**Background**
Children from eight up want to build a robot themselves and then drive it. We need a buildable tracked robot: a kit of plastic bricks that becomes a radio-controlled rover with a face, driven from our existing handset or a phone. It sells as a middle-priced toy, so cost matters but does not rule. We expect 50,000 kits a year.

**Goals**
- Drives at 0.2 m/s or more on a level floor, turns on the spot, climbs a 15 degree ramp and crosses a 3 mm rug edge.
- Runs 0.65 hours on a charge, from a 3.7 V rechargeable supply filled from a 5 V USB charger.
- Goes together and comes apart by a child's hands, without tools or loose wires.
- The head and some ornaments can be posed by hand and stay as set.

**Constraints**
- Built size at most 210 mm wide, 190 mm long and 175 mm high in any pose; at most 500 g.
- Pieces mate with the common brick format: 8 mm pitch; studs 4.8 across and 1.7 high; plates 3.2 and bricks 9.6 high; pin holes 4.9 with counterbores 6.2 by 0.8; cross axles 4.8 across with 1.8 arms; bars 3.2.
- A blocked track must not overload the supply. A child must not reach the supply, nor touch it with anything pushed into a hole.
- Indoor use on wood and short carpet. Toy safety to EN 71 and IEC 62115.

We are a toy maker with our own toolroom, moulding hall and packing line. Around us are the usual suppliers: rubber and metal moulders, turned parts, stampings, wire forms, printing, extrusion, circuit boards, small motors, cells and fasteners.

The designer's answer:

**What the floor asks of each track**

I take 360 g as the mass and allow for 410 g. On a 15 degree ramp gravity pulls 0.36 × 9.81 × sin 15° = 0.91 N, or 0.46 N a track. Turning on the spot is harder, because both tracks scrub sideways. I estimate 20 mN·m at each driven wheel, still to be tested, and size the drive for that.

**Which wheel pulls the track**

Each track runs round two equal sprockets 104 mm apart, with a small roller lifting the upper run. Driving the roller would bring the motor closest, but the run bends only about 16 degrees there. That is less than half of one tooth's 36 degrees, so the track would jump. The rear sprocket is wrapped by some 172 degrees and holds four to five teeth. Going forward, it also pulls directly on the run that lies on the floor. I drive the rear one.

Left and right axles are separate, or the robot could not steer.

**Two motors in a hull five studs wide**

Both motors, the gears, cell and board sit in one closed power module, 39.8 mm wide and 25.6 mm high, with studs on top. Two 130-size motors end to end would need 2 × (25 + 7) mm plus two 1.3 mm walls, 66.6 mm. That widens the robot from 186 to about 212 mm, over the limit. So the motors lie across the hull, one 34.5 mm ahead of the output line and one as far behind it.

The output cannot sit on the rear axle line, because that line runs through the cell. Three module 1 gears of 21, 29 and 35 teeth therefore carry the drive back inside each track. The last has a tip radius of 18.5 mm and turns inside the links' shoes, which pass at about 21 mm.

**Ratio and torque**

Inside the module, module 0.5 gears give 35/11 × 36/10 × 36/10 = 41.2. The outer gears add 35/21, for 68.7 in all. At 10,400 rpm the sprocket turns at 151 rpm unloaded; ten teeth at 12.3 mm pitch make that 0.31 m/s.

The motor gives 0.6 mN·m at its best efficiency. With 52 % estimated for the train, 0.6 × 68.7 × 0.52 = 21 mN·m, just over the spot turn. Without the outer reduction it would be 13 mN·m, which is too little. With both tracks blocked, the current limit leaves each motor at least 0.7 A, and with that the sprocket gets 57 mN·m. One track blocked alone can draw its full 1.1 A, which gives 57 × 1.1 / 0.7 = 90 mN·m. The output wheel's teeth then carry 90 × 21 / 35 / 9 = 6 N before losses, some 15 MPa at the root of a 3 mm face.

The compound gears are nylon and run on 2 mm steel pins. The pinions and output gears are acetal, so most meshes pair unlike plastics. The mesh between the two compound gears is nylon on nylon.

**A track that a child can clip together**

A one-piece rubber belt would grip better, but it comes in one length and leaves nothing to build. I choose 27 acetal links a side, 38 mm wide. Each link's fork snaps over 1.8 mm pins on the next, with an estimated 20 N. The greatest pull is 90 mN·m / 19.6 mm = 4.6 N. There is no tensioner: the loop has about 2 mm of slack, and one link fewer would be about 10 mm too short.

**Holding the wheels square**

An axle held only in the side beam has 0.15 mm of play over a 6.2 mm bearing, which lets a sprocket 24 mm away swing about 0.6 mm. An outer beam, 32 mm clear of the side beam, carries the other ends of the sprocket axles. Two stays hold it off, and their ends also carry the side guard.

The middle gear runs on the rear stay, with its teeth close above the lower run. Beside it a free road wheel, 28 mm across, stands 1.2 mm over the links. When an obstacle lifts the run, the wheel takes it, and the shoes stay about 4 mm clear of the teeth.

**Fits that hold and still let go**

Studs are 0.02 mm tight in sockets with the same half degree of draft. Pins clear their holes except on two narrow ribs. Cross holes that must slide clear the axle by 0.08 mm; those that grip are tight by 0.02 to 0.05 mm, on two tips only. Estimates to be tested are 8 to 15 N to push on a bush, 22 to 30 N to part a two-by-four brick and 36 N to pull out a pin.

**Posing**

The head stands on a friction pin in a tall smooth brick, held by an estimated 22 N·mm. The antennas hang on the same kind of pin. The two blue flaps each clip on a 3.2 mm bar.

**Moulding nearly everything**

Fits of 0.02 mm, 50,000 times a year, call for injection moulding. Bricks, beams and wheels are ABS, which is stiff and holds its size. Pins, axles and links are acetal, which springs and slides. The eyes and the clear blue pieces are polycarbonate; the amber lamps are clear ABS. Walls are mostly 1 to 1.5 mm, and nearly all studs are cored or open so that they do not sink. One mould makes all four sprockets.

**Cell, board and leads**

Two stalled motors would draw 2.2 A, but the plugs are rated for 2 A, and the cell for 2 A peak. The board therefore chops both bridges at 1.65 A, 1.85 A at worst, with a resettable fuse behind it. The 0.4 Ah pouch cell lies under the board with 2 mm left for swelling. Walls beside it stop an axle or bar pushed into the low pin holes after about 8 mm. All leads stay inside, on keyed plugs. The USB socket and switch face the rear.

**Order of building, and service**

The factory lays in each motor, rolls its gears into mesh one shaft at a time, adds cell and board, and closes the shells with four screws from below. The child adds the nose, side beams, axles, gears, wheels and outer beams, then clips the tracks closed. Deck, wings and flaps follow, then the head, the guards and last the antennas. To change the cell, the four screws come out from below and the upper shell lifts off with what stands on it.

**Check against the brief**

- Speed: 0.3 A of a 1.1 A stall leaves 73 % of 0.31 m/s, 0.23 m/s. To be tested with a nearly empty cell, where I expect about 0.2.
- Spot turn: to be tested on wood and short carpet. 21 mN·m against 20 is thin, and at 410 g the motors will run past their best point. If turn or speed falls short, a stronger motor is needed.
- 15 degree ramp: the torque suffices, since even 20 degrees takes an estimated 19 mN·m. Grip is to be tested: hard links need a friction of 0.27, which a smooth board may not give. In that case rubber plugs must go into the links' holes.
- 3 mm rug edge: the guards, the lowest parts beside the tracks, clear the floor by 3.6 mm; grip at the edge is to be tested.
- Running time: 0.4 Ah / (2 × 0.3 + 0.02 A) = 0.645 h, just short of 0.65 h, with no margin for an ageing cell. This needs a larger cell, of 0.41 Ah or more. To be tested.
- 3.7 V supply, 5 V USB charging: met, with a 3.7 V cell charged at 0.28 A through micro-USB.
- Hand assembly: to be tested. Pins and new bricks are at the stiff end for an eight-year-old.
- Posing: to be tested for wear.
- Size: met. 186 mm wide of 210; 159 mm long, or 172 mm of 190 with the head turned and the antennas laid level; 157 mm high of 175 with the antennas fully forward.
- Mass: met, 360 g estimated and 410 g with the allowance, of 500 g.
- Brick format: met in pitch (8 mm), heights (1.7, 3.2 and 9.6 mm), pin holes (4.9 mm) and bars (3.2 mm). Studs are 4.82 mm and axles 4.75 mm for 4.8 mm; the grip on other makers' bricks is to be tested.
- Blocked track: not shown. 1.85 + 0.02 A is under 2 A, but that is the cell's peak. Its continuous rating must be obtained, and the fuse matched to it.
- Cell out of reach: the screwed shells and inner walls keep fingers, axles and bars off it; thin wires pushed into the pin holes or rear windows are to be tested, and the walls extended if one gets through.
- EN 71 and IEC 62115: to be tested.
- Handset or phone: open. The board's radio controller has yet to be matched to both.
- Cost: not costed; moulds and kit price are to be worked out before release.

Each wing hangs on two studs and comes off at roughly 1 N on its tip. That stays open: its root must grip more studs, or you must agree to so loose an ornament.

design.py (build123d, millimetres) builds the pieces and their assembly, and ends with product, the parts list, where each made piece names the folder of its shop programs. Its other words: bodies: what moves as one, the first standing still; joins: how the copies of a body hold; joints: a tree, each at 0 in the pose drawn; stops: copies that meet at the end of a range; loops: pins that close a linkage; couples: gears, screws, belts and cables; rolls: how it runs on the floor; cables: drawn only; order: each copy with the way it comes from, and how far; show: about six seconds of the product at work; along: threaded on before the wire is fixed; yearly: how many are made in a year; spec: the ratings, loads, sizes and flows of such a product; drives: what moves each axis. Part 1 of 3:

FILE: design.py
"""Tracked brick rover: a radio-controlled build from a kit of moulded bricks."""
from functools import cache
from itertools import pairwise
from math import acos, atan2, cos, degrees, pi, prod, radians, sin, sqrt, tan

from build123d import *


# The common brick format: studs, sockets and bars mate with any maker's bricks.
U = 8  # stud and hole pitch
PLATE = 3.2
BRICK = 3 * PLATE
GAP = 0.1  # each face stands this far inside the grid
TIGHT = 0.08  # of pins, clips and eyes
CLUTCH = 0.02  # of studs, which come apart by hand; the moulds of studs, sockets, pins and holes are matched to 0.01
SOCKET = 4.8  # at its mouth; it narrows by the draft, as the stud does
STRAIGHT_SOCKET = 4.78  # where it has no draft
NECK_SOCKET = 4.74  # of the neck brick, whose long walls give and which has no pin
STUD_D = SOCKET + CLUTCH
STUD_H = 1.7
STUD_CORE = 2.6
BAR = 3.2
STUD_BORE = 3.0  # of open studs, whose wall has to fill
TUBE_D = U * sqrt(2) - SOCKET  # between four studs
TUBE_WALL = 1.15
ROOF, SLOPE_ROOF = 1.2, 1.0
GRIP_RIB = (0.8, 0.3)  # width and height of the ribs in a wide brick
NOTCH_H = STUD_H + 0.1
LEAD = 0.2  # lead-in of studs
FOOT_GROOVE = 0.3  # round tiles and small slopes, for a fingernail
DRAFT = 0.5
LEAN = tan(radians(DRAFT))
THICK = U - 2 * GAP

# Its pin holes, friction pins and cross axles.
HOLE = 4.9
HOLE_Z = 5.6  # of holes and side studs above a brick's foot
CBORE_D, CBORE_H = 6.2, 0.8
PIN_D = HOLE + TIGHT
PEG_D = HOLE + 0.03  # a peg has no slit, and springs oval
SHANK_D, SHANK_RIB = 4.82, 1.2  # pins and pegs clear their hole, but for two ribs this wide
PIN_BORE = 3.1
COLLAR_D, COLLAR_H = 5.9, 0.75
BARB_D, BARB_AT, BARB_RAMP = 5.52, 7.15, 0.25  # the ramp lets the pin pull out again
SLIT_W, SLIT_AT = 1.4, 1.6  # the arms bend by 2 % to pass the hole
AXLE_D, ARM = 4.75, 1.8
# A cross hole clears the axle. One that grips is tight on two tips only, and springs oval: 8 to 15 N push it on.
CROSS_PLAY, CROSS_TIGHT, CROSS_FIRM = 0.08, 0.02, 0.05  # firm where the hub is slotted or the grip is short
GRIP = 2.9  # holes are straight this far either side of the parting
BEAM_W, CHANNEL_W = 7.6, 4.6
BUSH_D, WAIST_D, FLANGE = 7.4, 6.6, 1.2
BUSH_SLOT = (4.6, 2.2, 2)  # length, width and floor of the two slots that let a bush spring

# Slopes: studs across, studs along, height, lip, run, whether curved.
BONNET_SLOPE = (3, 2, BRICK, 1.7, U, False)
CUT_SLOPE = (1, 2, BRICK, 1.7, U, False)
LONG_SLOPE = (1, 3, BRICK, 2.0, 2 * U, False)
FLAT_SLOPE = (1, 4, BRICK, 2.2, 3 * U, False)
SHORT_SLOPE = (2, 1, 6.2, 1.9, U, False)
LOW_SLOPE = (1, 2, 6.2, 2.3, 2 * U, False)
CURVED_SLOPE = (2, 2, 2 * PLATE, 1.9, 2 * U, True)
TAIL_SLOPE = (1, 3, U, 2.0, 3 * U, True)
LOUVRE = (4.4, 2, 3.2, 4)
LOUVRE_PANEL = (6, 14.2, 0.3)  # width, length and height of their raised frame
GRILLE_SLOT, GRILLE_FLOOR = 1.6, 2.0
CHIN_LIP = 1.4
ROOF_WEDGE = (2 * PLATE, 4, 6, 4.4)  # height, width of the side bevels, length and foot of the tail bevel

# Ornaments.
KNUCKLE_R, CLIP_W, CLIP_MOUTH = 2.8, 4.4, 2.8  # the flaps' hinge
FLAP_DROOP, FLAP_RANGE = 18.5, (-2, 49)  # down from level; from there to the deck and to the head
FIN_R = 4 * U
DISH_D, DISH_H, DISH_WALL = 24, 4.2, 1.3
EYE_D, EYE_PROUD, EYE_WINDOW = 5.8, 0.8, 4.6
EYE_BROW = (4, 0.6, 0.7)  # width, depth and height of the recess over the window
NECK_GEAR_D, NECK_GEAR_H, NECK_GEAR_BACK, NECK_TEETH = 21, 3.8, 1.2, 20
ANTENNA = ((6.4, 8.4), (4.6, 18.4), (2.6, 81.5))  # diameter and end of collar, sleeve and rod
ANTENNA_TIP, ANTENNA_BALL, ANTENNA_CORE = 1.9, 3.2, 2.4
ANTENNA_RAKE, ANTENNA_RANGE = 43, (-50.4, 9.5)  # back from upright; from there to the dish and to the fin

# Side guard: half an ellipse and a straight tail, sloping from the rim to the stud face.
GUARD_RIM, GUARD_FACE = (7 * U, 3 * U), (3.5 * U, 2 * U)  # half axes
GUARD_TAIL, GUARD_LIP, GUARD_WALL, GUARD_BLEND = 3 * U, 1.6, 1.4, 6
GUARD_X, GUARD_Y = 70.4, -U / 2
STAY_YS = (-3 * U, 2 * U)
STAY_DEPTH = 7.2

# Track: 27 links close round the wheels, and the play of their hinges leaves 2 mm of slack.
LINK_W, LINK_PITCH = 38, 12.3
LINK_LUG, SHOE_Z, SHOE_TOP, PAD_TOP, CLEAT_TOP = -3.75, 2, 3, 3.8, 4.65  # from the hinge line, outward
SHOE_END, CLEAT_W, CLEAT_Y = 5.85, 0.9, 4
LINK_TUBE, LINK_RING, LINK_PAD = 6.8, 7.4, 4.8
HINGE_D, HINGE_PLAY, HINGE_NOSE, HINGE_CATCH = 1.8, 0.2, 1.8, 0.4
HINGE_RAMP = (0.45, 0.8)  # depth and length of the lead-in round the fork's inner faces
BAR_R = 1.7  # the hinge bar, on which the sprocket pulls
CHEEK, TONGUE_X, FORK_X, FORK_NOTCH = 1.1, 6.7, 6.8, 3.5
FORK_SLIT = 1  # frees each cheek of the fork from the shoe, so that it springs over its pin
FORK_ROOT = CLEAT_Y + CLEAT_W / 2
TRACK_X = 6 * U
DRUM_D, DRUM_W, DRUM_WALL, ROLLER_D = 30.4, 14, 1.3, 12.4
ROAD_WHEEL_D, ROAD_WHEEL_W, ROAD_WHEEL_X = 28, 5.6, TRACK_X - U  # over the links' inner cheeks, beside the rear sprocket's teeth
SPROCKET_TEETH, SPROCKET_D, FRONT_PHASE, REAR_PHASE = 10, 41.2, 25, 8
TOOTH_FLANK = ((14.2, 3.85), (18.9, 3.55), (20.4, 2.9))  # distance from the axle and half thickness at root, pitch line and tip
TOOTH_W, TOOTH_TIP_W, TOOTH_SHOULDER = 8.4, 4.6, 17.2  # the teeth run between the links' tubes, and guide the track
TOOTH_CORE = (4, 1.9)  # of the two pockets in each side of a tooth
# The lie of each link, from the back of the rear sprocket up, forward and round: at rest, and as the track runs on by thirds of a pitch;
LINK_LIES = ([-82, -46, -10] + [-7] * 3 + [-7.5, 0] + [9.5] * 4 + [43.5, 79.5, 112, 158.5] + [180] * 9 + [199, 247],
             [-70, -34, -15.5] + [-5] * 3 + [-1.5, 3] + [7.5] * 3 + [24, 57, 91, 123, 173] + [180] * 8 + [181.5, 216, 259],
             [-58, -22, -2] + [-8] * 3 + [-3, 5] + [9.5] * 3 + [31.5, 68, 100.5, 143, 177] + [180] * 8 + [188, 233.5, 267.5])
LINK_ANGLES = LINK_LIES[0]
LINK_BEND, SEAT_TILT = (-9, 50), (-35, 0)  # of a link against the one before, and against the sprocket as it leaves it

# Axes and levels.
AXLE_Z = DRUM_D / 2 + CLEAT_TOP - LINK_LUG
FRONT_Y, DRIVE_Y, REAR_Y = -7 * U, -U, 6 * U
DRIVE_Z, ROLLER_Z = AXLE_Z + U, AXLE_Z + 2 * U
BEAM_X, OUTER_X = 3 * U, 8 * U
TIE_Y = -4 * U  # of the short beam that ties the side beams together
DECK_Z = DRIVE_Z + 13.6
NECK_Y, NECK_Z = -U / 2, DECK_Z + 7 * PLATE
FLAP_Y, FLAP_Z = U, DECK_Z + 4.5 * PLATE
HEAD_Z = NECK_Z + NECK_GEAR_H + DISH_H + PLATE
ANTENNA_X, ANTENNA_Z = 3.5 * U, HEAD_Z + 2 * PLATE + HOLE_Z
# x and y of the sleeves that fill the front stays up, so that the outer beam stands off on solid stacks
SLEEVES = [(TRACK_X - k * U, STAY_YS[0]) for k in (2, 1, 0)]

# Three gears inside each track lead from the module's output to the rear sprocket, which the track wraps by half a turn
FINAL_MODULE, DRIVE_TEETH, IDLER_TEETH, REAR_TEETH = 1, 21, 29, 35
FINAL_W, FINAL_WALL, FINAL_BACKLASH = 3.6, 1.3, 0.12  # face, web and rim; backlash of each gear

# Power module, from the middle of its output line
CASE_W, CASE_FRONT, CASE_BACK, CASE_WALL = 5 * U - 2 * GAP, -5.5 * U + GAP, 11 * U - U - GAP, 1.3
CASE_LOW, CASE_HIGH, CASE_STEP = 1.5 * U, DECK_Z - DRIVE_Z, -5 * U + GAP
CASE_STUD_YS = [(k - 4.5) * U for k in range(12)] + [8 * U, 9 * U]
LUG_Y, LOW_PIN_Y = FRONT_Y - DRIVE_Y, 6 * U
LUG_HOLES = ((HOLE, LUG_Y, -U), (HOLE, LUG_Y, 0), (2, LUG_Y + 2.4, -U / 2))  # diameter, y, z: front axle, nose peg, coring
CASE_PINS = ((1, 2 * U), (1, LOW_PIN_Y), (-1, -2 * U), (-1, LOW_PIN_Y))  # side, y
PIN_RIB_X = CASE_W / 2 - BARB_AT + 0.2  # the pins' barbs catch here
GEAR_MODULE, PINION_TEETH, WHEEL_TEETH, MOTOR_TEETH, GEAR_SHIFT, BACKLASH = 0.5, 10, 36, 11, 0.3, 0.1
FIRST_TEETH = PINION_TEETH + WHEEL_TEETH - MOTOR_TEETH
CENTRES = GEAR_MODULE * (PINION_TEETH + WHEEL_TEETH) / 2
# Teeth of each mesh, from the rear sprocket to the motor.
STAGES = ((REAR_TEETH, IDLER_TEETH), (IDLER_TEETH, DRIVE_TEETH), *[(WHEEL_TEETH, PINION_TEETH)] * 2, (FIRST_TEETH, MOTOR_TEETH))
GEAR_IN, GEAR_OUT, GEAR_PLAY = 6.6, 16.3, 0.2  # the train lies between these x
WHEEL_W, OUTPUT_W, PINION_W, THRUST, WHEEL_GAP = 2.4, 3, 4.6, 0.3, 0.6
SPINDLE_D, SPINDLE_L, SPINDLE_X, SPINDLE_PLAY, SPINDLE_ROOM = 2, 14, 4.2, 0.05, 0.25
STUB_D, STUB_X, HUB_D, OUTPUT_FLOOR = 3.2, SPINDLE_X, 7.2, 13.2
RUN, FUNNEL = 0.2, 0.3  # play of moulded bearings; lead-in of the cradles
MOTOR_D, MOTOR_FLATS, MOTOR_BODY, MOTOR_CAP, MOTOR_TABS = 20.1, 15.1, 25, 5, 3  # 130 can
MOTOR_SHAFT, MOTOR_SHAFT_L, MOTOR_BOSS, MOTOR_BOSS_H, MOTOR_TAB_AT = 2, 7, 6.1, 1.6, 6.6
MOTOR_X, MOTOR_Y, MOTOR_RIBS = 10.2, 3 * CENTRES, (-9.2, 5)
CRUSH_RIB = (0.5, 0.9, 1.6)  # height, width and ramp of the ribs behind the motor, which take up its length
SCREW_D, SCREW_L, SCREW_HEAD, SCREW_Z = 2.2, 9.5, 4.2, -3
MID_POSTS, BOARD_POSTS = ((-8, -16), (8, 16)), ((-13.6, 62), (13.6, 62))
POST_D, POST_BORE, BOSS_D, PILOT_D, SPIGOT = 6.6, 4.6, 4.6, 1.7, 1.0
CELL_W, CELL_L, CELL_T, CELL_BOARD, CELL_Y, PAD_T = 20, 32, 7, 2, 78, 0.5
CELL_Z = CASE_WALL - CASE_LOW + PAD_T  # leaves 2 mm for swelling under the board, whose underside is bare
CELL_WALL, CELL_WALL_X = 1.1, CELL_W / 2 + 1  # between the cell and the ends of the low pins
BOARD_W, BOARD_T, BOARD_FRONT, BOARD_NECK, BOARD_BACK, BOARD_TONGUE = 36.4, 1.2, 44.5, 52.4, 78.4, 23.6  # it nests between the back wall and the ribs of the rear pins
USB_X, SWITCH_X, LAMP_X = 12, 1.5, -6
USB_W, USB_LIP = 8.6, 0.5  # room for the flared mouth of the micro-USB B socket, whose lip hangs below the board's top
WINDOWS = ((USB_X, USB_W, 3.4), (SWITCH_X, 9.9, 5.4), (LAMP_X, 1.6, 1.6))  # x, width, height
CELL_SOCKET_X, MOTOR_SOCKET_X, SOCKET_Y = -7, 4.8, 49
PH_PITCH, PH_ENDS, PH_D, PH_H = 2, 3.95, 5, 6.6  # JST PH headers, surface-mounted
PLUG_ENDS, PLUG_D, PLUG_H, PLUG_Z = 0.7, 3.3, 6.8, 1.8

SIDES = (1, -1)  # left, right
UP = (Align.CENTER, Align.CENTER, Align.MIN)
DOWN = (Align.CENTER, Align.CENTER, Align.MAX)
ALONG_X, ALONG_Y = Rot(0, 90, 0), Rot(-90, 0, 0)


# ---------------------------------------------------------------- shared features

def prism(width, length, z0, z1, at=(0, 0)):
    """A block that narrows from z0 to z1 by the draft."""
    with BuildPart() as block:
        with BuildSketch(Plane((*at, z0), (1, 0, 0), (0, 0, z1 - z0))):
            Rectangle(width, length)
        extrude(amount=abs(z1 - z0), taper=DRAFT)
    return block.part


def post(d, z0, z1, at=(0, 0)):
    """A round post that narrows from z0 to z1 by the draft."""
    with BuildPart() as cone:
        with Locations(Plane((*at, z0), (1, 0, 0), (0, 0, z1 - z0))):
            Cone(d / 2, d / 2 - LEAN * abs(z1 - z0), abs(z1 - z0), align=UP)
    return cone.part


def outline(points):
    """A closed outline; a third number is the radius of the arc that leads to that point."""
    with BuildSketch() as shape:
        with BuildLine():
            for a, b in zip(points, [*points[1:], points[0]]):
                RadiusArc(a[:2], b[:2], b[2]) if len(b) > 2 else Line(a[:2], b)
        make_face()
    return shape.sketch


def across(shape, width, x=0):
    """A side view (y, z), drawn out along x."""
    with BuildPart() as bar:
        with BuildSketch(Plane.YZ.offset(x)):
            add(shape)
        extrude(amount=width / 2, both=True)
    return bar.part


def turned(points, axis=Axis.Z):
    """A solid of revolution from (radius, z) points, or from (x, radius) points about x."""
    with BuildPart() as body:
        with BuildSketch(Plane.XZ if axis == Axis.Z else Plane.XY):
            add(outline(points))
        revolve(axis=axis)
    return body.part


def cells(nx, ny, at=(0, 0)):
    return [(at[0] + (i - (nx - 1) / 2) * U, at[1] + (j - (ny - 1) / 2) * U) for i in range(nx) for j in range(ny)]


@cache
def stud(bore=0):
    r = STUD_D / 2
    return turned([(bore / 2, -0.3), (r + 0.3 * LEAN, -0.3), (r - LEAN * (STUD_H - LEAD), STUD_H - LEAD), (r - LEAD, STUD_H), (bore / 2, STUD_H)])


def add_studs(spots, z, roof=ROOF, hollow=False):
    """Studs on the piece in hand: open, or cored from below."""
    with Locations(*[(x, y, z) for x, y in spots]):
        add(stud(STUD_BORE if hollow else 0))
    if not hollow:
        with Locations(*[(x, y, z + STUD_H - ROOF) for x, y in spots]):
            Cone(STUD_CORE / 2, STUD_CORE / 2 - GAP, STUD_H - ROOF + roof + 0.2, align=DOWN, mode=Mode.SUBTRACT)


@cache
def round_socket():
    """The eight-sided bore of a round piece; four of its flats touch the stud."""
    with BuildSketch() as bore:
        Rectangle(SOCKET + 2 * GAP, SOCKET + 2 * GAP, rotation=45)
        Rectangle(STRAIGHT_SOCKET, STRAIGHT_SOCKET, mode=Mode.INTERSECT)
    return bore.sketch


def skin(nx, ny, height):
    return prism(nx * U - 2 * GAP, ny * U - 2 * GAP, 0, height)


@cache
def tube(z0, z1):
    """It hangs from the roof, takes a stud in its bore, and is hollowed where four studs grip it outside."""
    with BuildPart() as piece:
        add(post(SOCKET + 2 * TUBE_WALL + 2 * LEAN * (z1 - z0), z1, z0))
        add([post(SOCKET, z0, z1), *[post(SOCKET, z0, z0 + NOTCH_H, spot) for spot in cells(2, 2)]], mode=Mode.SUBTRACT)
    return piece.part


def room(nx, ny, z0, z1, at=(0, 0), pins=True):
    """The hollow that takes nx by ny studs, between walls and tubes or pins."""
    grow = 2 * LEAN * (z1 - z0)
    with BuildPart() as void:
        add(prism((nx - 1) * U + SOCKET, (ny - 1) * U + SOCKET, z0, z1, at))
        if min(nx, ny) > 1:
            with Locations(*cells(nx - 1, ny - 1, at)):
                add(tube(z0, z1), mode=Mode.SUBTRACT)
        elif nx * ny > 1 and pins:
            with Locations(*cells(max(nx - 1, 1), max(ny - 1, 1), at)):
                add(post(BAR + grow, z1, z0), mode=Mode.SUBTRACT)
    return void.part


def brick(nx, ny, height, studs=True, pins=True):
    with BuildPart() as piece:
        add(skin(nx, ny, height))
        add(room(nx, ny, 0, height - ROOF, pins=pins), mode=Mode.SUBTRACT)
        if studs:
            add_studs(cells(nx, ny), height)
    return piece.part


def tile(nx, ny):
    with BuildPart() as piece:
        add(brick(nx, ny, PLATE, studs=False))
        add(foot_groove(nx, ny), mode=Mode.SUBTRACT)
    return piece.part


def foot_groove(nx, ny):
    with BuildPart() as groove:
        Box(nx * U, ny * U, FOOT_GROOVE, align=UP)
        Box(nx * U - 2 * (GAP + FOOT_GROOVE), ny * U - 2 * (GAP + FOOT_GROOVE), FOOT_GROOVE, align=UP, mode=Mode.SUBTRACT)
    return groove.part


def cross_arm(tips, flanks):
    with BuildSketch() as arm:
        Circle((AXLE_D + tips) / 2)
        Rectangle(U, ARM + flanks, mode=Mode.INTERSECT)
    return arm.sketch


@cache
def cross(play=0, tips=0):
    """The section of a cross axle; that of a hole is larger by the play, and by tips at the two tips on y."""
    with BuildSketch() as section:
        add(cross_arm(play, play))
        add(cross_arm(tips, play), rotation=90)
    return section.sketch


def cross_bore(z0, z1, tips=-CROSS_TIGHT):
    """A cross hole along z, with a lead-in at each end."""
    with BuildPart() as bore:
        with BuildSketch(Plane.XY.offset(z0)):
            add(cross(CROSS_PLAY, tips))
        extrude(amount=z1 - z0)
        flare = (z1 - z0) / 2 - GRIP
        if flare > 0:
            grow = 4 * LEAN * flare + 0.04
            for z, way in ((z0, 1), (z1, -1)):
                extrude(Pos(0, 0, z) * cross(CROSS_PLAY + grow, tips + grow), flare, dir=(0, 0, way), taper=2 * DRAFT)
        add(turned([(0, z0), (1.9, z0), (1.1, z0 + 0.4), (0, z0 + 0.4)]))
        add(turned([(0, z1), (1.9, z1), (1.1, z1 - 0.4), (0, z1 - 0.4)]))
    return bore.part


def cross_socket(z0, z1):
    """A blind cross hole for a stay; it narrows by the draft until two of its tips grip the stay's end."""
    grow = 2 * LEAN * STAY_DEPTH
    with BuildPart() as bore:
        extrude(Pos(0, 0, z0) * cross(grow + 0.02, grow - CROSS_FIRM), z1 - z0, dir=(0, 0, 1), taper=DRAFT)
        add(turned([(0, z0), (1.9, z0), (1.1, z0 + 0.4), (0, z0 + 0.4)]))
    return bore.part


@cache
def pin_hole():
    """A pin hole along z through one unit, counterbored at both ends."""
    land, r, wide = THICK / 2 - CBORE_H, HOLE / 2, CBORE_D / 2
    mouth = [(r, GRIP), (r + 0.05, land), (wide - 0.05, land), (wide, U / 2), (0, U / 2)]
    return turned([(x, -z) for x, z in reversed(mouth)] + mouth)


def shank_relief(x0, x1):
    """What is taken off a pin or peg along x, so that it is tight on two ribs only."""
    with BuildPart() as relief:
        with BuildSketch(Plane.YZ.offset(x0)):
            Circle(COLLAR_D / 2 - GAP)
            Circle(SHANK_D / 2, mode=Mode.SUBTRACT)
            Rectangle(U, SHANK_RIB, mode=Mode.SUBTRACT)
        extrude(amount=x1 - x0)
    return relief.part


# ---------------------------------------------------------------- plates, tiles and bricks

def make_plate_1x2():
    return brick(1, 2, PLATE)


def make_plate_1x3():
    return brick(1, 3, PLATE)


def make_plate_1x4():
    return brick(1, 4, PLATE)


def make_plate_1x6():
    return brick(1, 6, PLATE)


def make_plate_2x3():
    return brick(2, 3, PLATE)


def make_plate_2x4():
    return brick(2, 4, PLATE)


def make_plate_2x6():
    return brick(2, 6, PLATE)


def make_plate_2x10():
    return brick(2, 10, PLATE)


def make_tile_1x1():
    return tile(1, 1)


def make_tile_1x4():
    return tile(1, 4)


def make_tile_1x8():
    return tile(1, 8)


def make_tile_2x4():
    return tile(2, 4)


def make_brick_1x1():
    return brick(1, 1, BRICK)


def make_brick_1x2():
    return brick(1, 2, BRICK)


def make_brick_1x3():
    return brick(1, 3, BRICK)


def make_brick_1x4():
    return brick(1, 4, BRICK)


def make_side_panel():
    """Too deep for pins: crossed ribs grip the studs."""
    depth = 2 * BRICK - ROOF
    grow = 2 * LEAN * depth
    with BuildPart() as piece:
        add(brick(1, 5, 2 * BRICK, studs=False, pins=False))
        add([prism(wide + grow, long + grow, depth, 0, spot) for wide, long in ((SOCKET + 1, ROOF), (ROOF, BAR)) for spot in cells(1, 4)])
    return piece.part


def make_low_brick():
    return brick(1, 3, 2 * PLATE)


def make_brick_2x4():
    """Thin walls with a rib at each stud, three tubes and a web."""
    wide, high = GRIP_RIB
    depth, inner = BRICK - ROOF, (U + SOCKET, 3 * U + SOCKET)
    grow = 2 * LEAN * depth
    with BuildPart() as piece:
        add(skin(2, 4, BRICK))
        add(prism(inner[0] + 2 * high, inner[1] + 2 * high, 0, depth), mode=Mode.SUBTRACT)
        ribs = [((1 + grow, wide + grow), (s * (inner[0] + 1) / 2, y)) for s in SIDES for _, y in cells(1, 4)]
        ribs += [((wide + grow, 1 + grow), (x, s * (inner[1] + 1) / 2)) for s in SIDES for x, _ in cells(2, 1)]
        add([prism(*size, depth, 0, spot) for size, spot in ribs])
        add([prism(U / 2, ROOF + grow, depth, 2.2, (s * (SOCKET + GAP), 0)) for s in SIDES])
        with Locations(*cells(1, 3)):
            add(tube(0, depth))
        add_studs(cells(2, 4), BRICK)
    return piece.part


def jumper(n):
    """A smooth plate whose open studs stand half a pitch off."""
    with BuildPart() as piece:
        add(brick(1, n, PLATE, studs=False))
        add_studs(cells(1, n - 1), PLATE, hollow=True)
    return piece.part


def make_jumper_1x2():
    return jumper(2)


def make_jumper_1x3():
    return jumper(3)


def knuckle():
    """The side view of a round lug on the +y end of a plate two studs long."""
    with BuildSketch() as side:
        with Locations((U - ROOF, 0)):
            Rectangle(U / 2 + ROOF, PLATE, align=Align.MIN)
        with Locations((1.5 * U, PLATE / 2)):
            Circle(KNUCKLE_R)
    return side.sketch


def make_handle_plate():
    """Two cheeks carry a bar on the end of the plate."""
    gap, wide = CLIP_W + 2 * RUN, THICK - 2 * GAP
    with BuildPart() as piece:
        add(brick(1, 2, PLATE))
        add([across(knuckle(), (wide - gap) / 2, s * (wide + gap) / 4) for s in SIDES])
        with Locations(Pos(0, 1.5 * U, PLATE / 2) * ALONG_X):
            Cylinder(BAR / 2, gap + 1)
    return piece.part


def make_clip_plate():
    """The clip opens downward, and is tight on a bar."""
    with BuildPart() as piece:
        add(brick(1, 2, PLATE))
        add(across(knuckle(), CLIP_W))
        with Locations((0, 1.5 * U, PLATE / 2)):
            Cylinder((BAR - TIGHT) / 2, U, rotation=(0, 90, 0), mode=Mode.SUBTRACT)
            Box(U, CLIP_MOUTH, PLATE, align=DOWN, mode=Mode.SUBTRACT)
            add(across(outline([(0, 1.2), (-2.2, -3.4), (2.2, -3.4)]), U), mode=Mode.SUBTRACT)  # lead-in
    return piece.part


def make_grille_tile():
    with BuildPart() as piece:
        add(skin(1, 2, PLATE))
        add([room(1, 2, 0, NOTCH_H), foot_groove(1, 2)], mode=Mode.SUBTRACT)
        with Locations(*[(s * GRILLE_SLOT, 0, GRILLE_FLOOR - 0.5) for s in SIDES]):
            Box(GRILLE_SLOT, 2 * U, PLATE, align=UP, mode=Mode.SUBTRACT)
    return piece.part


def make_side_stud_brick():
    with BuildPart() as piece:
        add(brick(1, 1, BRICK, studs=False))
        add_studs([(0, 0)], BRICK, hollow=True)
        with Locations(Pos(0, U / 2 - GAP, HOLE_Z) * ALONG_Y):
            add(stud(STUD_BORE))
    return piece.part


def make_eye_brick():
    """A square window for the eye, a recess over it, and a seam two plates up."""
    with BuildPart() as piece:
        add(brick(1, 1, BRICK))
        with Locations((0, -U / 2, HOLE_Z)):
            Box(EYE_WINDOW, 4, EYE_WINDOW, mode=Mode.SUBTRACT)
        with Locations((0, -THICK / 2, HOLE_Z + EYE_WINDOW / 2)):
            Box(*EYE_BROW, align=(Align.CENTER, Align.MIN, Align.MIN), mode=Mode.SUBTRACT)
        add(prism(2 * U, 2 * (GAP + LEAD), BRICK + 1, 2 * PLATE, (0, -U / 2)), mode=Mode.SUBTRACT)
    return piece.part


def make_cross_hole_brick():
    with BuildPart() as piece:
        add(skin(1, 1, BRICK))
        add(room(1, 1, 0, PLATE - ROOF), mode=Mode.SUBTRACT)
        add(across(cross(CROSS_PLAY, CROSS_PLAY).moved(Pos(0, HOLE_Z)), U), mode=Mode.SUBTRACT)
        add_studs([(0, 0)], BRICK, hollow=True)
    return piece.part


def holed_brick(n):
    """A brick with pin holes between its studs; each runs in a sleeve that hangs from the roof."""
    r, top = HOLE / 2 + ROOF, BRICK - ROOF / 2
    sleeve = outline([(-r - 0.05, top), (-r, HOLE_Z), (0, HOLE_Z - r, -r), (r, HOLE_Z, -r), (r + 0.05, top)])
    with BuildPart() as piece:
        add(brick(1, n, BRICK, studs=False))
        with Locations(*cells(1, n - 1)):
            add(across(sleeve, U - 2))
            with Locations(Pos(0, 0, HOLE_Z) * ALONG_X):
                add(pin_hole(), mode=Mode.SUBTRACT)
        add_studs(cells(1, n), BRICK, hollow=True)
    return piece.part


def make_holed_brick_1x4():
    return holed_brick(4)


def make_neck_brick():
    """The neck's bearing: a tall smooth brick with an upright pin hole."""
    high, r = 4 * PLATE, HOLE / 2 + ROOF
    foot = high - BARB_AT + GAP
    with BuildPart() as piece:
        add(skin(1, 2, high))
        add(prism(NECK_SOCKET, U + NECK_SOCKET, 0, high - 1.8), mode=Mode.SUBTRACT)
        add(post(2 * r + 0.1, high - ROOF, foot))
        add(post(CBORE_D, 0, foot), mode=Mode.SUBTRACT)
        with Locations((0, 0, high)):
            Cylinder(HOLE / 2, high - foot, align=DOWN, mode=Mode.SUBTRACT)
            Cylinder(CBORE_D / 2, CBORE_H, align=DOWN, mode=Mode.SUBTRACT)
    return piece.part


def make_neck_plate():
    """A square plate with a cross hole, under the head."""
    with BuildPart() as piece:
        add(brick(2, 2, PLATE))
        Cylinder(TUBE_D / 2 - 0.3, PLATE - ROOF / 2, align=UP)
        add(cross_bore(0, PLATE, -CROSS_FIRM), mode=Mode.SUBTRACT)
    return piece.part


# ---------------------------------------------------------------- slopes

def slope_side(nx, ny, height, lip, run, curved, drop=0):
    """The side view of a slope that rises toward +y, or of the room that lies drop under it."""
    front, back, rise = -ny * U / 2, ny * U / 2 + 2, height - lip
    crest = (front + run, height, (run ** 2 + rise ** 2) / (2 * rise)) if curved else (front + run, height)
    with BuildSketch() as side:
        add(outline([(front, -3), (front, lip), crest, (back, height), (back, -3)]))
        if drop:
            offset(amount=-drop, kind=Kind.INTERSECTION)
    return side.sketch


def undercut(ny, raised, step):
    """What is cut from under the last cells of a piece, so that it sits on two levels."""
    y = (ny / 2 - raised) * U - GAP
    return outline([(y - LEAN * (step + 1), -1), (y, step), (ny * U, step), (ny * U, -1)])


def slope(sizes, raised=0, step=0, studs=False):
    nx, ny, height = sizes[:3]
    with BuildPart() as void:
        add(room(nx, ny - raised, 0, height - ROOF, (0, -raised * U / 2)))
        if raised:
            add(room(nx, raised, step, height - ROOF, (0, (ny - raised) * U / 2)))
        add(across(slope_side(*sizes, drop=SLOPE_ROOF), nx * U), mode=Mode.INTERSECT)
    with BuildPart() as piece:
        add(skin(nx, ny, height + 1))
        add(across(slope_side(*sizes), nx * U), mode=Mode.INTERSECT)
        if raised:
            add(across(undercut(ny, raised, step), nx * U), mode=Mode.SUBTRACT)
        add(void.part, mode=Mode.SUBTRACT)
        if studs:
            add_studs(cells(nx, 1, (0, (ny - 1) * U / 2)), height)
    return piece.part


def make_bonnet_slope():
    return slope(BONNET_SLOPE, studs=True)


def make_cut_slope():
    return slope(CUT_SLOPE, raised=1, step=2 * PLATE)


def make_long_slope():
    return slope(LONG_SLOPE, studs=True)


def make_flat_slope():
    return slope(FLAT_SLOPE, studs=True)


def make_short_slope():
    with BuildPart() as piece:
        add(slope(SHORT_SLOPE))
        add(foot_groove(*SHORT_SLOPE[:2]), mode=Mode.SUBTRACT)
    return piece.part


def make_low_slope():
    return slope(LOW_SLOPE)


def make_curved_slope():
    """Its roof is relieved over the two upper studs."""
    with BuildPart() as piece:
        add(slope(CURVED_SLOPE, raised=1, step=PLATE))
        add([post(SOCKET - LEAD, PLATE, PLATE + STUD_H + 0.05, spot) for spot in cells(2, 1, (0, U / 2))], mode=Mode.SUBTRACT)
    return piece.part


def make_tail_slope():
    return slope(TAIL_SLOPE, raised=2, step=PLATE)


def make_grille_slope():
    length, width, pitch, count = LOUVRE
    wide, long, proud = LOUVRE_PANEL
    with BuildPart() as louvres:
        with GridLocations(0, pitch, 1, count):
            Box(length, width, BRICK, align=UP)
    with BuildPart() as void:
        add(room(1, 2, 0, BRICK, pins=False))
        add(across(slope_side(*LOW_SLOPE, drop=SLOPE_ROOF), U), mode=Mode.INTERSECT)
    with BuildPart() as panel:
        Box(wide, long, BRICK, align=UP)
        add(across(slope_side(*LOW_SLOPE, drop=-proud), U), mode=Mode.INTERSECT)
    with BuildPart() as piece:
        add(skin(1, 2, BRICK))
        add(across(slope_side(*LOW_SLOPE), U), mode=Mode.INTERSECT)
        add(panel.part)
        add([void.part, louvres.part, foot_groove(1, 2)], mode=Mode.SUBTRACT)
    return piece.part


def corner(nx):
    """A round-shouldered brick with a recessed row of studs on a bridge."""
    high, r = 4 * PLATE, U - 0.5
    side = outline([(-U, -1), (-U, high - r), (r - U, high, r), (-GAP - LEAN * PLATE, high), (-GAP, BRICK), (U, BRICK), (U, -1)])
    inside = outline([(ROOF - U, -1), (ROOF - U, high - r), (r - U, high - ROOF, r - ROOF), (r - U, -1)])
    with BuildPart() as void:
        add(room(nx, 1, 0, high, (0, -U / 2)))
        add(across(inside, nx * U), mode=Mode.INTERSECT)
    with BuildPart() as piece:
        add(skin(nx, 2, high + 1))
        add(across(side, nx * U), mode=Mode.INTERSECT)
        add([across(undercut(2, 1, 2 * PLATE), nx * U), void.part, room(nx, 1, 2 * PLATE, BRICK - ROOF, (0, U / 2))], mode=Mode.SUBTRACT)
        add_studs(cells(nx, 1, (0, U / 2)), BRICK)
    return piece.part


def make_corner_1x2():
    return corner(1)


def make_corner_4x2():
    return corner(4)


def make_chin_slope():
    """An upside-down curved slope, thin toward -y."""
    rise = PLATE - CHIN_LIP
    with BuildPart() as piece:
        add(prism(THICK, THICK, PLATE, -1))
        add(across(outline([(-U / 2, BRICK), (-U / 2, rise), (U / 2, 0, -(U ** 2 + rise ** 2) / (2 * rise)), (U / 2, BRICK)]), U), mode=Mode.INTERSECT)
        add_studs([(0, 0)], PLATE, hollow=True)
    return piece.part


def make_roof_wedge():
    """Four by four, bevelled along both sides and at the tail, with two studs in front."""
    high, bevel, tail, foot = ROOF_WEDGE
    half = 2 * U

    def hull(drop):
        with BuildPart() as body:
            with BuildSketch(Plane.XZ):
                add(outline([(-half, -3), (-half, PLATE), (bevel - half, high), (half - bevel, high), (half, PLATE), (half, -3)]))
                if drop:
                    offset(amount=-drop, kind=Kind.INTERSECTION)
            extrude(amount=half, both=True)
            add(across(outline([(half - tail - 3, high + 1 - drop), (half, foot - drop), (half + 1, foot - drop), (half + 1, high + 1)]), 2 * half), mode=Mode.SUBTRACT)
        return body.part

    with BuildPart() as void:
        add(room(4, 4, 0, high))
        add(hull(ROOF), mode=Mode.INTERSECT)
    with BuildPart() as piece:
        add(skin(4, 4, high + 1))
        add(hull(0), mode=Mode.INTERSECT)
        add(void.part, mode=Mode.SUBTRACT)
        add_studs(cells(2, 1, (0, -1.5 * U)), high)
    return piece.part


# ---------------------------------------------------------------- wings and ornaments

def make_left_wing():
    """A smooth wedge, two studs deep at the root and one at the tip, notched along its raked edge."""
    root, tip, back = -2 * U + GAP, 2 * U - GAP, U - GAP
    plan = outline([(root, back), (root, -back), (tip, GAP), (tip, back)])
    with BuildPart() as piece:
        extrude(plan, PLATE, dir=(0, 0, 1))
        with BuildSketch():
            add(plan)
            offset(amount=-(THICK - STRAIGHT_SOCKET) / 2, kind=Kind.INTERSECTION)
            with Locations(*cells(3, 1)):
                Circle(TUBE_D / 2, mode=Mode.SUBTRACT)
        extrude(amount=PLATE - ROOF, mode=Mode.SUBTRACT)
        with Locations(*cells(2, 1, (-U / 2, 0))):
            Cylinder(STUD_CORE / 2 + 0.4, PLATE - ROOF, align=UP, mode=Mode.SUBTRACT)
        with Locations(*cells(3, 1, (-U / 2, -U / 2))):
            Cylinder(STRAIGHT_SOCKET / 2, NOTCH_H, align=UP, mode=Mode.SUBTRACT)
            Box(STRAIGHT_SOCKET, U, NOTCH_H, align=(Align.CENTER, Align.MAX, Align.MIN), mode=Mode.SUBTRACT)
        with Locations((U / 2, -U / 2)):  # the last notch opens into the hollow
            Box(SOCKET, U - 1.2, NOTCH_H, align=UP, mode=Mode.SUBTRACT)
    return piece.part


def make_right_wing():
    with BuildPart() as piece:
        add(make_left_wing())
        mirror(about=Plane.YZ, mode=Mode.REPLACE)
    return piece.part


def make_fin():
    """A quarter ring one stud wide, with a socket at each end."""
    outer, inner, mid = FIN_R - GAP, FIN_R - U + GAP, FIN_R - U / 2
    with BuildPart() as piece:
        with BuildSketch():
            Circle(outer)
            Circle(inner, mode=Mode.SUBTRACT)
            with Locations((GAP, GAP)):
                Rectangle(FIN_R, FIN_R, align=Align.MIN, mode=Mode.INTERSECT)
        extrude(amount=PLATE)
        with BuildSketch():
            Circle(outer - 1.3)
            Circle(inner + 1.3, mode=Mode.SUBTRACT)
            with Locations((U, U)):
                Rectangle(FIN_R, FIN_R, align=Align.MIN, mode=Mode.INTERSECT)
            Rectangle(3 * FIN_R, 1.2, rotation=45, mode=Mode.SUBTRACT)
            with Locations((mid, U / 2), (U / 2, mid)):
                add(round_socket())
        extrude(amount=PLATE - 1.1, mode=Mode.SUBTRACT)
        with BuildSketch():  # the next stud lies in a notch, and keeps the fin from turning
            with Locations((mid, 1.5 * U), (1.5 * U, mid)):
                add(round_socket())
        extrude(amount=NOTCH_H, mode=Mode.SUBTRACT)
    return piece.part


def make_round_plate():
    foot, rim = SOCKET / 2 + 1.1, THICK / 2
    with BuildPart() as piece:
        add(turned([(0, 0), (foot, 0), (foot, PLATE - ROOF), (rim, PLATE - ROOF), (rim, PLATE), (0, PLATE)]))
        extrude(round_socket(), PLATE - ROOF, dir=(0, 0, 1), mode=Mode.SUBTRACT)
        add_studs([(0, 0)], PLATE)
    return piece.part


def make_round_tile():
    with BuildPart() as piece:
        Cylinder(U - GAP, PLATE, align=UP)
        fillet(piece.edges().sort_by(Axis.Z)[-1], 0.3)
        add(turned([(U, 0), (U, FOOT_GROOVE), (U - GAP - FOOT_GROOVE, FOOT_GROOVE), (U - GAP - FOOT_GROOVE, 0)]), mode=Mode.SUBTRACT)
        with BuildSketch():
            Circle(U - 1.3)
            Circle(SOCKET / 2 + 1.1, mode=Mode.SUBTRACT)
        extrude(amount=PLATE - 1.1, mode=Mode.SUBTRACT)
        with Locations(*cells(2, 2)):
            Cylinder(STRAIGHT_SOCKET / 2, NOTCH_H, align=UP, mode=Mode.SUBTRACT)
        with PolarLocations(U, 4, 45):
            Box(3.2, SOCKET - 0.8, NOTCH_H, align=UP, mode=Mode.SUBTRACT)
        Cylinder(SOCKET / 2, PLATE, align=UP, mode=Mode.SUBTRACT)
    return piece.part


def dome():
    """A shallow dome over z = 0, with a flat crown."""
    r, crown, lip = DISH_D / 2, THICK / 2, 0.9
    return turned([(0, DISH_H), (crown, DISH_H), (r, lip, 18), (r, 0), (r - DISH_WALL, 0), (crown, DISH_H - DISH_WALL, -17), (0, DISH_H - DISH_WALL)])


def make_dish():
    """A socket through its crown takes a stud."""
    with BuildPart() as piece:
        add(dome())
        add(post(BUSH_D, DISH_H - ROOF, DISH_H - NOTCH_H))
        extrude(round_socket(), DISH_H, dir=(0, 0, 1), mode=Mode.SUBTRACT)
    return piece.part


def make_neck_dish():
    with BuildPart() as piece:
        add(dome())
        add(post(BUSH_D, DISH_H - ROOF, 0))
        add(cross_bore(0, DISH_H), mode=Mode.SUBTRACT)
    return piece.part


def make_neck_gear():
    """A bevel wheel from the kit that serves as the collar; its teeth point to +z."""
    r, tip = NECK_GEAR_D / 2, NECK_GEAR_H - 0.3
    with BuildPart() as tooth:
        add(across(outline([(-1.25, NECK_GEAR_BACK - GAP), (-0.45, tip), (0.45, tip), (1.25, NECK_GEAR_BACK - GAP)]), 4, r - 2))
        add(turned([(r - 3.6, 0), (r - 0.1, 0), (r - 0.1, NECK_GEAR_BACK), (r - 0.8, tip + 0.1), (r - 3.2, tip + 0.1)]), mode=Mode.INTERSECT)
    with BuildPart() as piece:
        Cylinder(r, NECK_GEAR_BACK, align=UP)
        add(turned([(r - 4.2, NECK_GEAR_BACK - 0.2), (r - 0.6, NECK_GEAR_BACK - 0.2), (r - 2.8, tip - 0.4), (r - 4, tip - 0.4)]))
        with PolarLocations(0, NECK_TEETH):
            add(tooth.part)
        Cylinder(BUSH_D / 2, NECK_GEAR_H, align=UP)
        add(cross_bore(0, NECK_GEAR_H), mode=Mode.SUBTRACT)
    return piece.part


def make_eye():
    """A clear dome with a peg for the square window of its brick."""
    r, peg = EYE_D / 2, (EYE_WINDOW + TIGHT) / 2
    seat = sqrt(r ** 2 - EYE_PROUD ** 2)
    with BuildPart() as piece:
        add(turned([(0, EYE_PROUD + r), (seat, 0, r), (peg, 0), (peg, LEAD - STUD_H), (peg - LEAD, -STUD_H), (0, -STUD_H)]))
        add(post(STUD_CORE - 0.4, -STUD_H, EYE_PROUD), mode=Mode.SUBTRACT)
    return piece.part


def make_antenna_rod():
    """Along x, from the middle of the peg that sits in the holder."""
    (collar, a), (sleeve, b), (rod, c) = ANTENNA
    half, peg, ball = THICK / 2, PEG_D / 2, ANTENNA_BALL / 2
    with BuildPart() as piece:
        add(turned([(CBORE_H - half, 0), (CBORE_H - half, peg - LEAD), (CBORE_H - half + LEAD, peg), (half, peg), (half, collar / 2), (a - 0.6, collar / 2), (a, collar / 2 - 0.6), (a, sleeve / 2),
                    (b - 0.4, sleeve / 2), (b, sleeve / 2 - 0.4), (b, rod / 2), (c + ball / 2, ANTENNA_TIP / 2), (c + ball / 2, 0)], Axis.X))
        with Locations((c + ball - 0.2, 0, 0)):
            Sphere(ball, rotation=(0, 90, 0))
        with Locations(ALONG_X):
            add(post(ANTENNA_CORE + 0.4, -half, b - 2), mode=Mode.SUBTRACT)
        add(shank_relief(-half, half), mode=Mode.SUBTRACT)
    return piece.part


def guard_hull(inset, foot):
    """The guard's outside, or with an inset the room in it."""
    def plan(axes, z, shrink):
        a, b, tail = axes[0] - shrink[0], axes[1] - shrink[1], GUARD_TAIL - GAP - inset - LEAN * z
        with BuildSketch(Plane.XY.offset(z)) as shape:
            with BuildLine():
                EllipticalCenterArc((0, 0), a, b, start_angle=90, arc_size=180, rotation=90)
                Polyline((b, 0), (b, tail), (-b, tail), (-b, 0))
            make_face()
        return shape.sketch

    lip = GUARD_LIP - inset * 0.3
    with BuildPart() as hull:
        loft([plan(GUARD_RIM, foot, (3 * inset, 1.3 * inset)), plan(GUARD_RIM, lip, (3 * inset + GAP, 1.3 * inset + GAP)), plan(GUARD_FACE, BRICK - inset, (0, 0.4 * inset))], ruled=True)
        shoulder = hull.faces().sort_by(Axis.Z)[-1].edges().sort_by(Axis.Y)[:-1]
        fillet(shoulder, GUARD_BLEND - inset)
    return hull.part


def make_guard_shell():
    """Nose toward -y. Two steps in the nose seat the red slopes; posts inside take the stays, and bear on the outer beam."""
    steps = [(-5.5 * U, PLATE), (-4.5 * U, 2 * PLATE)]
    foot, posts = OUTER_X + U / 2 - GUARD_X, [spot for y in STAY_YS for spot in cells(2, 1, (0, y - GUARD_Y))]
    studs = cells(2, 4, (0, -2 * U)) + cells(4, 2, (0, U))
    with BuildPart() as void:
        add(guard_hull(GUARD_WALL, -1))
        for y, z in steps:
            add(prism(2 * U + 2 * GUARD_WALL + 0.4, U + 2 * GUARD_WALL + 0.4, BRICK, z - GUARD_WALL, (0, y)), mode=Mode.SUBTRACT)
    with BuildPart() as piece:
        add(guard_hull(0, 0))
        add(prism(2 * U - 2 * GAP, 2 * U, 2 * PLATE - 1, BRICK, (0, -3 * U + GAP)))
        for y, z in steps:
            add(prism(2 * U + 0.3, U + 0.3, BRICK + 1, z, (0, y)), mode=Mode.SUBTRACT)
        add(void.part, mode=Mode.SUBTRACT)
        with Locations(*posts):
            add(post(TUBE_D + 0.6, BRICK - 1, foot))
            add(cross_socket(foot, BRICK - GUARD_WALL), mode=Mode.SUBTRACT)
        for y, z in steps:
            add_studs(cells(2, 1, (0, y)), z, hollow=True)
        add_studs([spot for spot in studs if spot not in posts], BRICK, roof=PLATE)
        with Locations(*[(*spot, BRICK) for spot in studs if spot in posts]):
            add(stud())
    return piece.part


# ---------------------------------------------------------------- beams, pins and axles

def both_ways(plan):
    """A plan drawn out one unit thick, with draft from its middle plane."""
    with BuildPart() as body:
        extrude(plan, THICK / 2, dir=(0, 0, 1), taper=DRAFT)
        mirror(about=Plane.XY)
    return body.part


@cache
def beam_channel():
    """The shallow channel in each face of a beam that joins two counterbores."""
    with BuildPart() as channel:
        for s in SIDES:
            with BuildSketch(Plane((0, 0, s * THICK / 2), (1, 0, 0), (0, 0, -s))):
                Rectangle(CHANNEL_W, U)
            extrude(amount=CBORE_H, taper=6 * DRAFT)
    return channel.part


def beam_plan(n):
    with BuildSketch() as plan:
        SlotCenterToCenter((n - 1) * U, BEAM_W, rotation=90)
    return plan.sketch


def beam(n):
    """n holes along y."""
    with BuildPart() as piece:
        add(both_ways(beam_plan(n)))
        with Locations(*cells(1, n)):
            add(pin_hole(), mode=Mode.SUBTRACT)
        with Locations(*cells(1, n - 1)):
            add(beam_channel(), mode=Mode.SUBTRACT)
    return piece.part


def make_beam_2():
    return beam(2)


def make_beam_3():
    return beam(3)


def make_beam_13():
    return beam(13)


def make_beam_15():
    return beam(15)


def make_outer_beam():
    """It carries the outer ends of the axles and stays along y; a branch toward +x carries the roller."""
    n, rise = round((REAR_Y - FRONT_Y) / U) + 1, round((ROLLER_Z - AXLE_Z) / U)
    branch = DRIVE_Y - (FRONT_Y + REAR_Y) / 2
    with BuildSketch() as plan:
        add(beam_plan(n))
        with Locations((rise * U / 2, branch)):
            add(beam_plan(rise + 1), rotation=90)
    with BuildPart() as piece:
        add(both_ways(plan.sketch))
        with Locations(*cells(1, n), *cells(rise, 1, ((rise + 1) * U / 2, branch))):
            add(pin_hole(), mode=Mode.SUBTRACT)
        with Locations(*cells(1, n - 1), *[Location(spot, 90) for spot in cells(rise, 1, (rise * U / 2, branch))]):
            add(beam_channel(), mode=Mode.SUBTRACT)
    return piece.part


def make_upright():
    """Four pin holes, and a cross hole in the squarer end at +y."""
    r, top, edge = BEAM_W / 2, 2 * U + BEAM_W / 2, 2.4
    plan = outline([(r, -2 * U), (-r, -2 * U, r), (-r, top - edge), (edge - r, top, edge), (r - edge, top), (r, top - edge, edge)])
    with BuildPart() as piece:
        add(both_ways(plan))
        with Locations(*cells(1, 4, (0, -U / 2))):
            add(pin_hole(), mode=Mode.SUBTRACT)
        with Locations(*cells(1, 3, (0, -U / 2))):
            add(beam_channel(), mode=Mode.SUBTRACT)
        with Locations((0, 2 * U)):
            add(cross_bore(-THICK / 2, THICK / 2), mode=Mode.SUBTRACT)
    return piece.part


def peg(length):
    """A hollow friction peg along +x that stands on a face one half unit from the origin."""
    r, start, end = PEG_D / 2, U / 2 - 0.6, U / 2 + length
    with BuildPart() as piece:
        add(turned([(start, 0), (start, r), (end - 0.4, r), (end, r - 0.3), (end, PIN_BORE / 2 - GAP), (U / 2, PIN_BORE / 2 - 0.2), (U / 2, 0)], Axis.X))
        add(shank_relief(start, end), mode=Mode.SUBTRACT)
    return piece.part


def make_nose_block():
    """Two upright pin holes and a level one between them."""
    with BuildPart() as piece:
        add(both_ways(beam_plan(3)))
        with Locations((0, U)):
            add(peg(1.5 * U - 0.3))  # reaches through the lug into the upright
        with Locations((0, -U), (0, U), ALONG_X):
            add(pin_hole(), mode=Mode.SUBTRACT)
    return piece.part


def make_cross_block():
    """Three units across: two studs in front and two pegs behind."""
    with BuildPart() as piece:
        with BuildSketch() as plan:
            Rectangle(3 * U - 2 * GAP, THICK)
        add(both_ways(plan.sketch))
        with Locations(*[Pos(s * U, 0, 0) * Rot(0, 0, 90) for s in SIDES]):
            add(peg(U - 0.4))
        with Locations(*[Pos(s * U, GAP - U / 2, 0) * Rot(90, 0, 0) for s in SIDES]):
            add(stud())
        add(prism(3 * U - 3, SOCKET, -THICK / 2, THICK / 2 - 2.2), mode=Mode.SUBTRACT)
        with Locations((0, 0, THICK / 2)):
            with GridLocations(2.2 * U, 3.4, 2, 2):
                Box(3.2, 2.2, 1.2, align=DOWN, mode=Mode.SUBTRACT)
            with Locations((-3.4, 0)):
                Cylinder(2.2, 0.2, align=DOWN, mode=Mode.SUBTRACT)
    return piece.part


def make_holder():
    """A cross hole along z and, one unit off, a pin hole along y."""
    r, end = BEAM_W / 2, U + THICK / 2
    with BuildPart() as piece:
        add(both_ways(outline([(0, -r), (0, r, r), (end + 1, r), (end + 1, -r)])))
        with BuildSketch(Plane.XZ):
            add(outline([(-U, -THICK / 2), (-U, THICK / 2), (U, THICK / 2), (end, 0, THICK / 2), (U, -THICK / 2, THICK / 2)]))
        extrude(amount=U, both=True, mode=Mode.INTERSECT)
        add(cross_bore(-THICK / 2, THICK / 2), mode=Mode.SUBTRACT)
        with Locations(Pos(U, 0, 0) * ALONG_Y):
            add(pin_hole(), mode=Mode.SUBTRACT)
    return piece.part

@cache
def pin_end():
    """Half a friction pin along +x: collar, shank, and two barbed arms either side of a slit."""
    r, end = PIN_D / 2, U - GAP
    with BuildPart() as half:
        add(turned([(0, 0), (0, COLLAR_D / 2), (COLLAR_H, COLLAR_D / 2), (COLLAR_H, r), (BARB_AT, r), (BARB_AT + BARB_RAMP, BARB_D / 2), (BARB_AT + BARB_RAMP + 0.05, BARB_D / 2), (end, r - 0.15), (end, 0)], Axis.X))
        add(shank_relief(COLLAR_H, BARB_AT), mode=Mode.SUBTRACT)
        with BuildSketch(Plane.YZ.offset(BARB_AT)):  # the barbs fade out toward the slit, where the arms cannot give
            Circle(COLLAR_D / 2)
            SlotOverall(BARB_D + 0.02, SHANK_D, mode=Mode.SUBTRACT)
        extrude(amount=U - BARB_AT, mode=Mode.SUBTRACT)
        with Locations(ALONG_X):
            Cylinder(PIN_BORE / 2, U, align=UP, mode=Mode.SUBTRACT)
        with BuildSketch():
            with Locations((SLIT_AT + U / 2, 0)):
                SlotOverall(U, SLIT_W)
        extrude(amount=U / 2, both=True, mode=Mode.SUBTRACT)
    return half.part


def axle(x0, x1):
    """A cross axle along x, chamfered at both ends."""
    r = AXLE_D / 2
    with BuildPart() as rod:
        add(across(cross(), x1 - x0, (x0 + x1) / 2))
        for x, way in ((x0, 1), (x1, -1)):
            add(turned([(x - way * GAP, r - 0.6), (x + way * 0.6, r + GAP), (x - way * GAP, r + GAP)], Axis.X), mode=Mode.SUBTRACT)
    return rod.part


def make_pin():
    with BuildPart() as piece:
        add(pin_end())
        mirror(about=Plane.YZ)
    return piece.part


def pinned_axle(length):
    """A friction pin toward -x and a cross axle toward +x."""
    with BuildPart() as piece:
        add(pin_end(), rotation=(0, 0, 180))
        add(across(cross(), 1, 0.5))
        add(axle(0, length))
        with Locations(Pos(-COLLAR_H, 0, 0) * ALONG_X):
            Cylinder(PIN_BORE / 2 + GAP, COLLAR_H, align=UP)
    return piece.part


def make_axle_pin():
    return pinned_axle(U - 0.3)


def make_neck_pin():
    return pinned_axle(HEAD_Z - NECK_Z - GAP)


def make_stay():
    return pinned_axle(OUTER_X - BEAM_X + STAY_DEPTH)


def make_axle_3():
    return axle(GAP, 3 * U - GAP)


def make_front_axle():
    return axle(GAP, OUTER_X + U / 2 - GAP)


def headed_axle(length):
    """Its head lies in the counterbore of a beam."""
    with BuildPart() as piece:
        add(axle(GAP, length - GAP))
        with Locations(Pos(GAP - 0.05, 0, 0) * ALONG_X):
            Cylinder(COLLAR_D / 2, CBORE_H, align=UP)
    return piece.part


def make_stop_axle():
    return headed_axle(OUTER_X - BEAM_X + U)


def make_roller_axle():
    return headed_axle(OUTER_X - TRACK_X + U)


def bush_slots():
    length, width, floor = BUSH_SLOT
    with BuildPart() as slots:
        with Locations(*[(0, 0, s * (floor + U / 2)) for s in SIDES]):
            Box(length, width, U)
    return slots.part


def make_bush():
    """Along x, with a slotted waist between two flanges."""
    half, r, waist = THICK / 2, BUSH_D / 2, WAIST_D / 2
    with BuildPart() as piece:
        add(turned([(-half, 0), (-half, r), (FLANGE - half, r), (FLANGE - half + 0.3, waist), (half - FLANGE - 0.3, waist), (half - FLANGE, r), (half, r), (half, 0)], Axis.X))
        add(cross_bore(-half, half, -CROSS_FIRM), rotation=(0, 90, 0), mode=Mode.SUBTRACT)
        add(bush_slots(), mode=Mode.SUBTRACT)
    return piece.part


def make_sleeve():
    half = THICK / 2
    with BuildPart() as piece:
        Cylinder(BUSH_D / 2, THICK, rotation=(0, 90, 0))
        fillet(piece.edges().filter_by(GeomType.CIRCLE), 0.2)
        add(cross_bore(-half, half), rotation=(0, 90, 0), mode=Mode.SUBTRACT)
        with Locations(Pos(half, 0, 0) * ALONG_X):
            Cylinder(CBORE_D / 2 - 0.3, CBORE_H, align=DOWN, mode=Mode.SUBTRACT)
    return piece.part


# ---------------------------------------------------------------- track

def link_cheek(side):
    """A wall about x = 0 with this side view, drafted below the shoe."""
    with BuildPart() as taper:
        add(prism(CHEEK, 2 * LINK_PITCH, SHOE_Z, LINK_LUG - 1))
        with Locations((0, 0, SHOE_Z)):
            Box(CHEEK, 2 * LINK_PITCH, U, align=UP)
    with BuildPart() as wall:
        add(across(side, 2 * CHEEK))
        add(taper.part, mode=Mode.INTERSECT)
    return wall.part


def fork_cheek():
    """Its face toward -x is bevelled all round, so that the pin of the next link wedges it aside."""
    depth, length = HINGE_RAMP
    eye, nose, heel = -LINK_PITCH / 2, -LINK_PITCH / 2 - HINGE_NOSE, 3.2
    side = outline([(-2, CLEAT_TOP), (0.4 - SHOE_END, CLEAT_TOP), (eye - 0.6, SHOE_Z), (nose, 0.6), (nose, LINK_LUG + heel), (nose + heel, LINK_LUG, -heel), (-2, LINK_LUG)])
    with BuildPart() as bevelled:
        add(across(side, 2 * CHEEK, CHEEK / 2))
        inner = bevelled.faces().sort_by(Axis.X)[0]
        chamfer(inner.edges().sort_by(Axis.Y)[:-1], length, depth, reference=inner)
    with BuildPart() as wall:
        add(link_cheek(side))
        add(bevelled.part, mode=Mode.INTERSECT)
    return wall.part


def make_link():
    """x across, y along the track, z outward; the hinge bar lies at +y and the fork at -y. Two links clip together with 20 N."""
    hinge, half, out = LINK_PITCH / 2, LINK_W / 2, FORK_X + CHEEK
    nose, wing = hinge + BAR_R, out + FORK_SLIT
    cheek = outline([(2, CLEAT_TOP), (hinge - 1, CLEAT_TOP), (nose, 1.6), (nose, -1), (hinge + 0.2, LINK_LUG), (2, LINK_LUG)])
    bar = outline([(hinge - BAR_R, SHOE_TOP), (hinge - 1, SHOE_TOP), (nose, 1.2), (nose, 0), (hinge, -BAR_R, BAR_R), (hinge - BAR_R, 0, BAR_R)])
    with BuildPart() as half_tube:
        add(post(LINK_TUBE + GAP, SHOE_Z, LINK_LUG, (U, 0)))
        add(prism(2 * out, LINK_PITCH, SHOE_Z, LINK_LUG), mode=Mode.INTERSECT)
    with BuildPart() as side:
        with BuildSketch(Plane.XY.offset(SHOE_Z)):
            add(outline([(0, -FORK_NOTCH), (FORK_X, -FORK_NOTCH), (FORK_X, -FORK_ROOT), (wing, -FORK_ROOT), (wing, -SHOE_END), (half, -SHOE_END), (half, SHOE_END),
                         (wing, SHOE_END), (wing, FORK_ROOT), (0, FORK_ROOT)]))
        extrude(amount=SHOE_TOP - SHOE_Z, dir=(0, 0, 1))
        with BuildSketch(Plane.XY.offset(SHOE_TOP)):  # cleats, vee and ring
            for y, x in ((-CLEAT_Y, FORK_X), (CLEAT_Y, 0), (0, 16)):
                with Locations((x, y)):
                    Rectangle(half - x, CLEAT_W, align=(Align.MIN, Align.CENTER))
            for s in SIDES:
                with Locations(Location((12.8, s * 1.9), -s * 26)):
                    Rectangle(8.6, CLEAT_W)
            with Locations((U, 0)):
                Circle(LINK_RING / 2)
        extrude(amount=CLEAT_TOP - SHOE_TOP)
        with BuildSketch(Plane.XY.offset(SHOE_TOP)):  # pad
            Circle(LINK_PAD / 2)
            Rectangle(U, U, align=(Align.MIN, Align.CENTER), mode=Mode.INTERSECT)
        extrude(amount=PAD_TOP - SHOE_TOP)
        with BuildSketch(Plane.XZ):  # the cleats are bevelled at the edge
            add(outline([(half, SHOE_TOP), (half - 1.6, CLEAT_TOP), (half - 1.6, CLEAT_TOP + 1), (half, CLEAT_TOP + 1)]))
        extrude(amount=hinge, both=True, mode=Mode.SUBTRACT)
        with BuildSketch(Plane.XZ):  # rib from the pad up to the ring
            add(outline([(2, SHOE_TOP), (2, PAD_TOP), (3, PAD_TOP), (4.6, CLEAT_TOP), (4.6, SHOE_TOP)]))
        with BuildSketch(Plane.XZ.offset(3)):  # gusset
            add(outline([(out - 0.3, SHOE_Z), (U + 4.5, SHOE_Z), (out - 0.3, -1)]))
        extrude(amount=CLEAT_W / 2, both=True)
        add([half_tube.part, across(bar, TONGUE_X - CHEEK / 2, (TONGUE_X - CHEEK / 2) / 2)])
        with Locations((TONGUE_X - CHEEK / 2, 0)):
            add(link_cheek(cheek))
        with Locations((FORK_X + CHEEK / 2, 0)):
            add(fork_cheek())
        add(barrel(HINGE_D, TONGUE_X - 0.3, FORK_X + HINGE_CATCH, hinge))
        add(barrel(HINGE_D + HINGE_PLAY, FORK_X - GAP, out + GAP, -hinge), mode=Mode.SUBTRACT)
        with Locations((U, 0, CLEAT_TOP)):
            Cylinder(HOLE / 2, CLEAT_TOP - LINK_LUG, align=DOWN, mode=Mode.SUBTRACT)
            Cylinder(CBORE_D / 2 - 0.2, CBORE_H, align=DOWN, mode=Mode.SUBTRACT)
    with BuildPart() as piece:
        add(side.part)
        mirror(about=Plane.YZ)
        with Locations((0, 0, PAD_TOP)):
            Cylinder(LINK_PAD / 2 - 0.4, 0.2, align=DOWN, mode=Mode.SUBTRACT)
    return piece.part


def drum(d, width=DRUM_W):
    """One half of a rim with its web and hub."""
    r, half, web = d / 2, width / 2, DRUM_WALL / 2
    with BuildPart() as wheel:
        add(turned([(0, 0), (r, 0), (r - GAP, half - 0.3), (r - 0.4, half), (r - DRUM_WALL + GAP, half), (r - DRUM_WALL, web), (0, web)]))
        add(post(BUSH_D, 0, THICK / 2))
    return wheel.part


def sprocket_tooth():
    """One half of a tooth on +x; its side is bevelled toward the tip, to lead the links in."""
    root, pitch, tip = TOOTH_FLANK
    r, half, long, wide = SPROCKET_D / 2, TOOTH_W / 2, *TOOTH_CORE
    with BuildPart() as tooth:
        with BuildSketch():
            add(outline([(root[0], -root[1]), (pitch[0], -pitch[1]), (tip[0], -tip[1], -U), (*tip, -r), (*pitch, -U), root]))
        extrude(amount=half, taper=DRAFT)
        with BuildSketch(Plane.XZ):
            add(outline([(TOOTH_SHOULDER, half), (r, TOOTH_TIP_W / 2), (r, half)]))
        extrude(amount=U, both=True, mode=Mode.SUBTRACT)
        add([prism(long, wide, half, DRUM_WALL / 2, ((DRUM_D + long) / 2, s * (wide + 1.1) / 2)) for s in SIDES], mode=Mode.SUBTRACT)
    return tooth.part
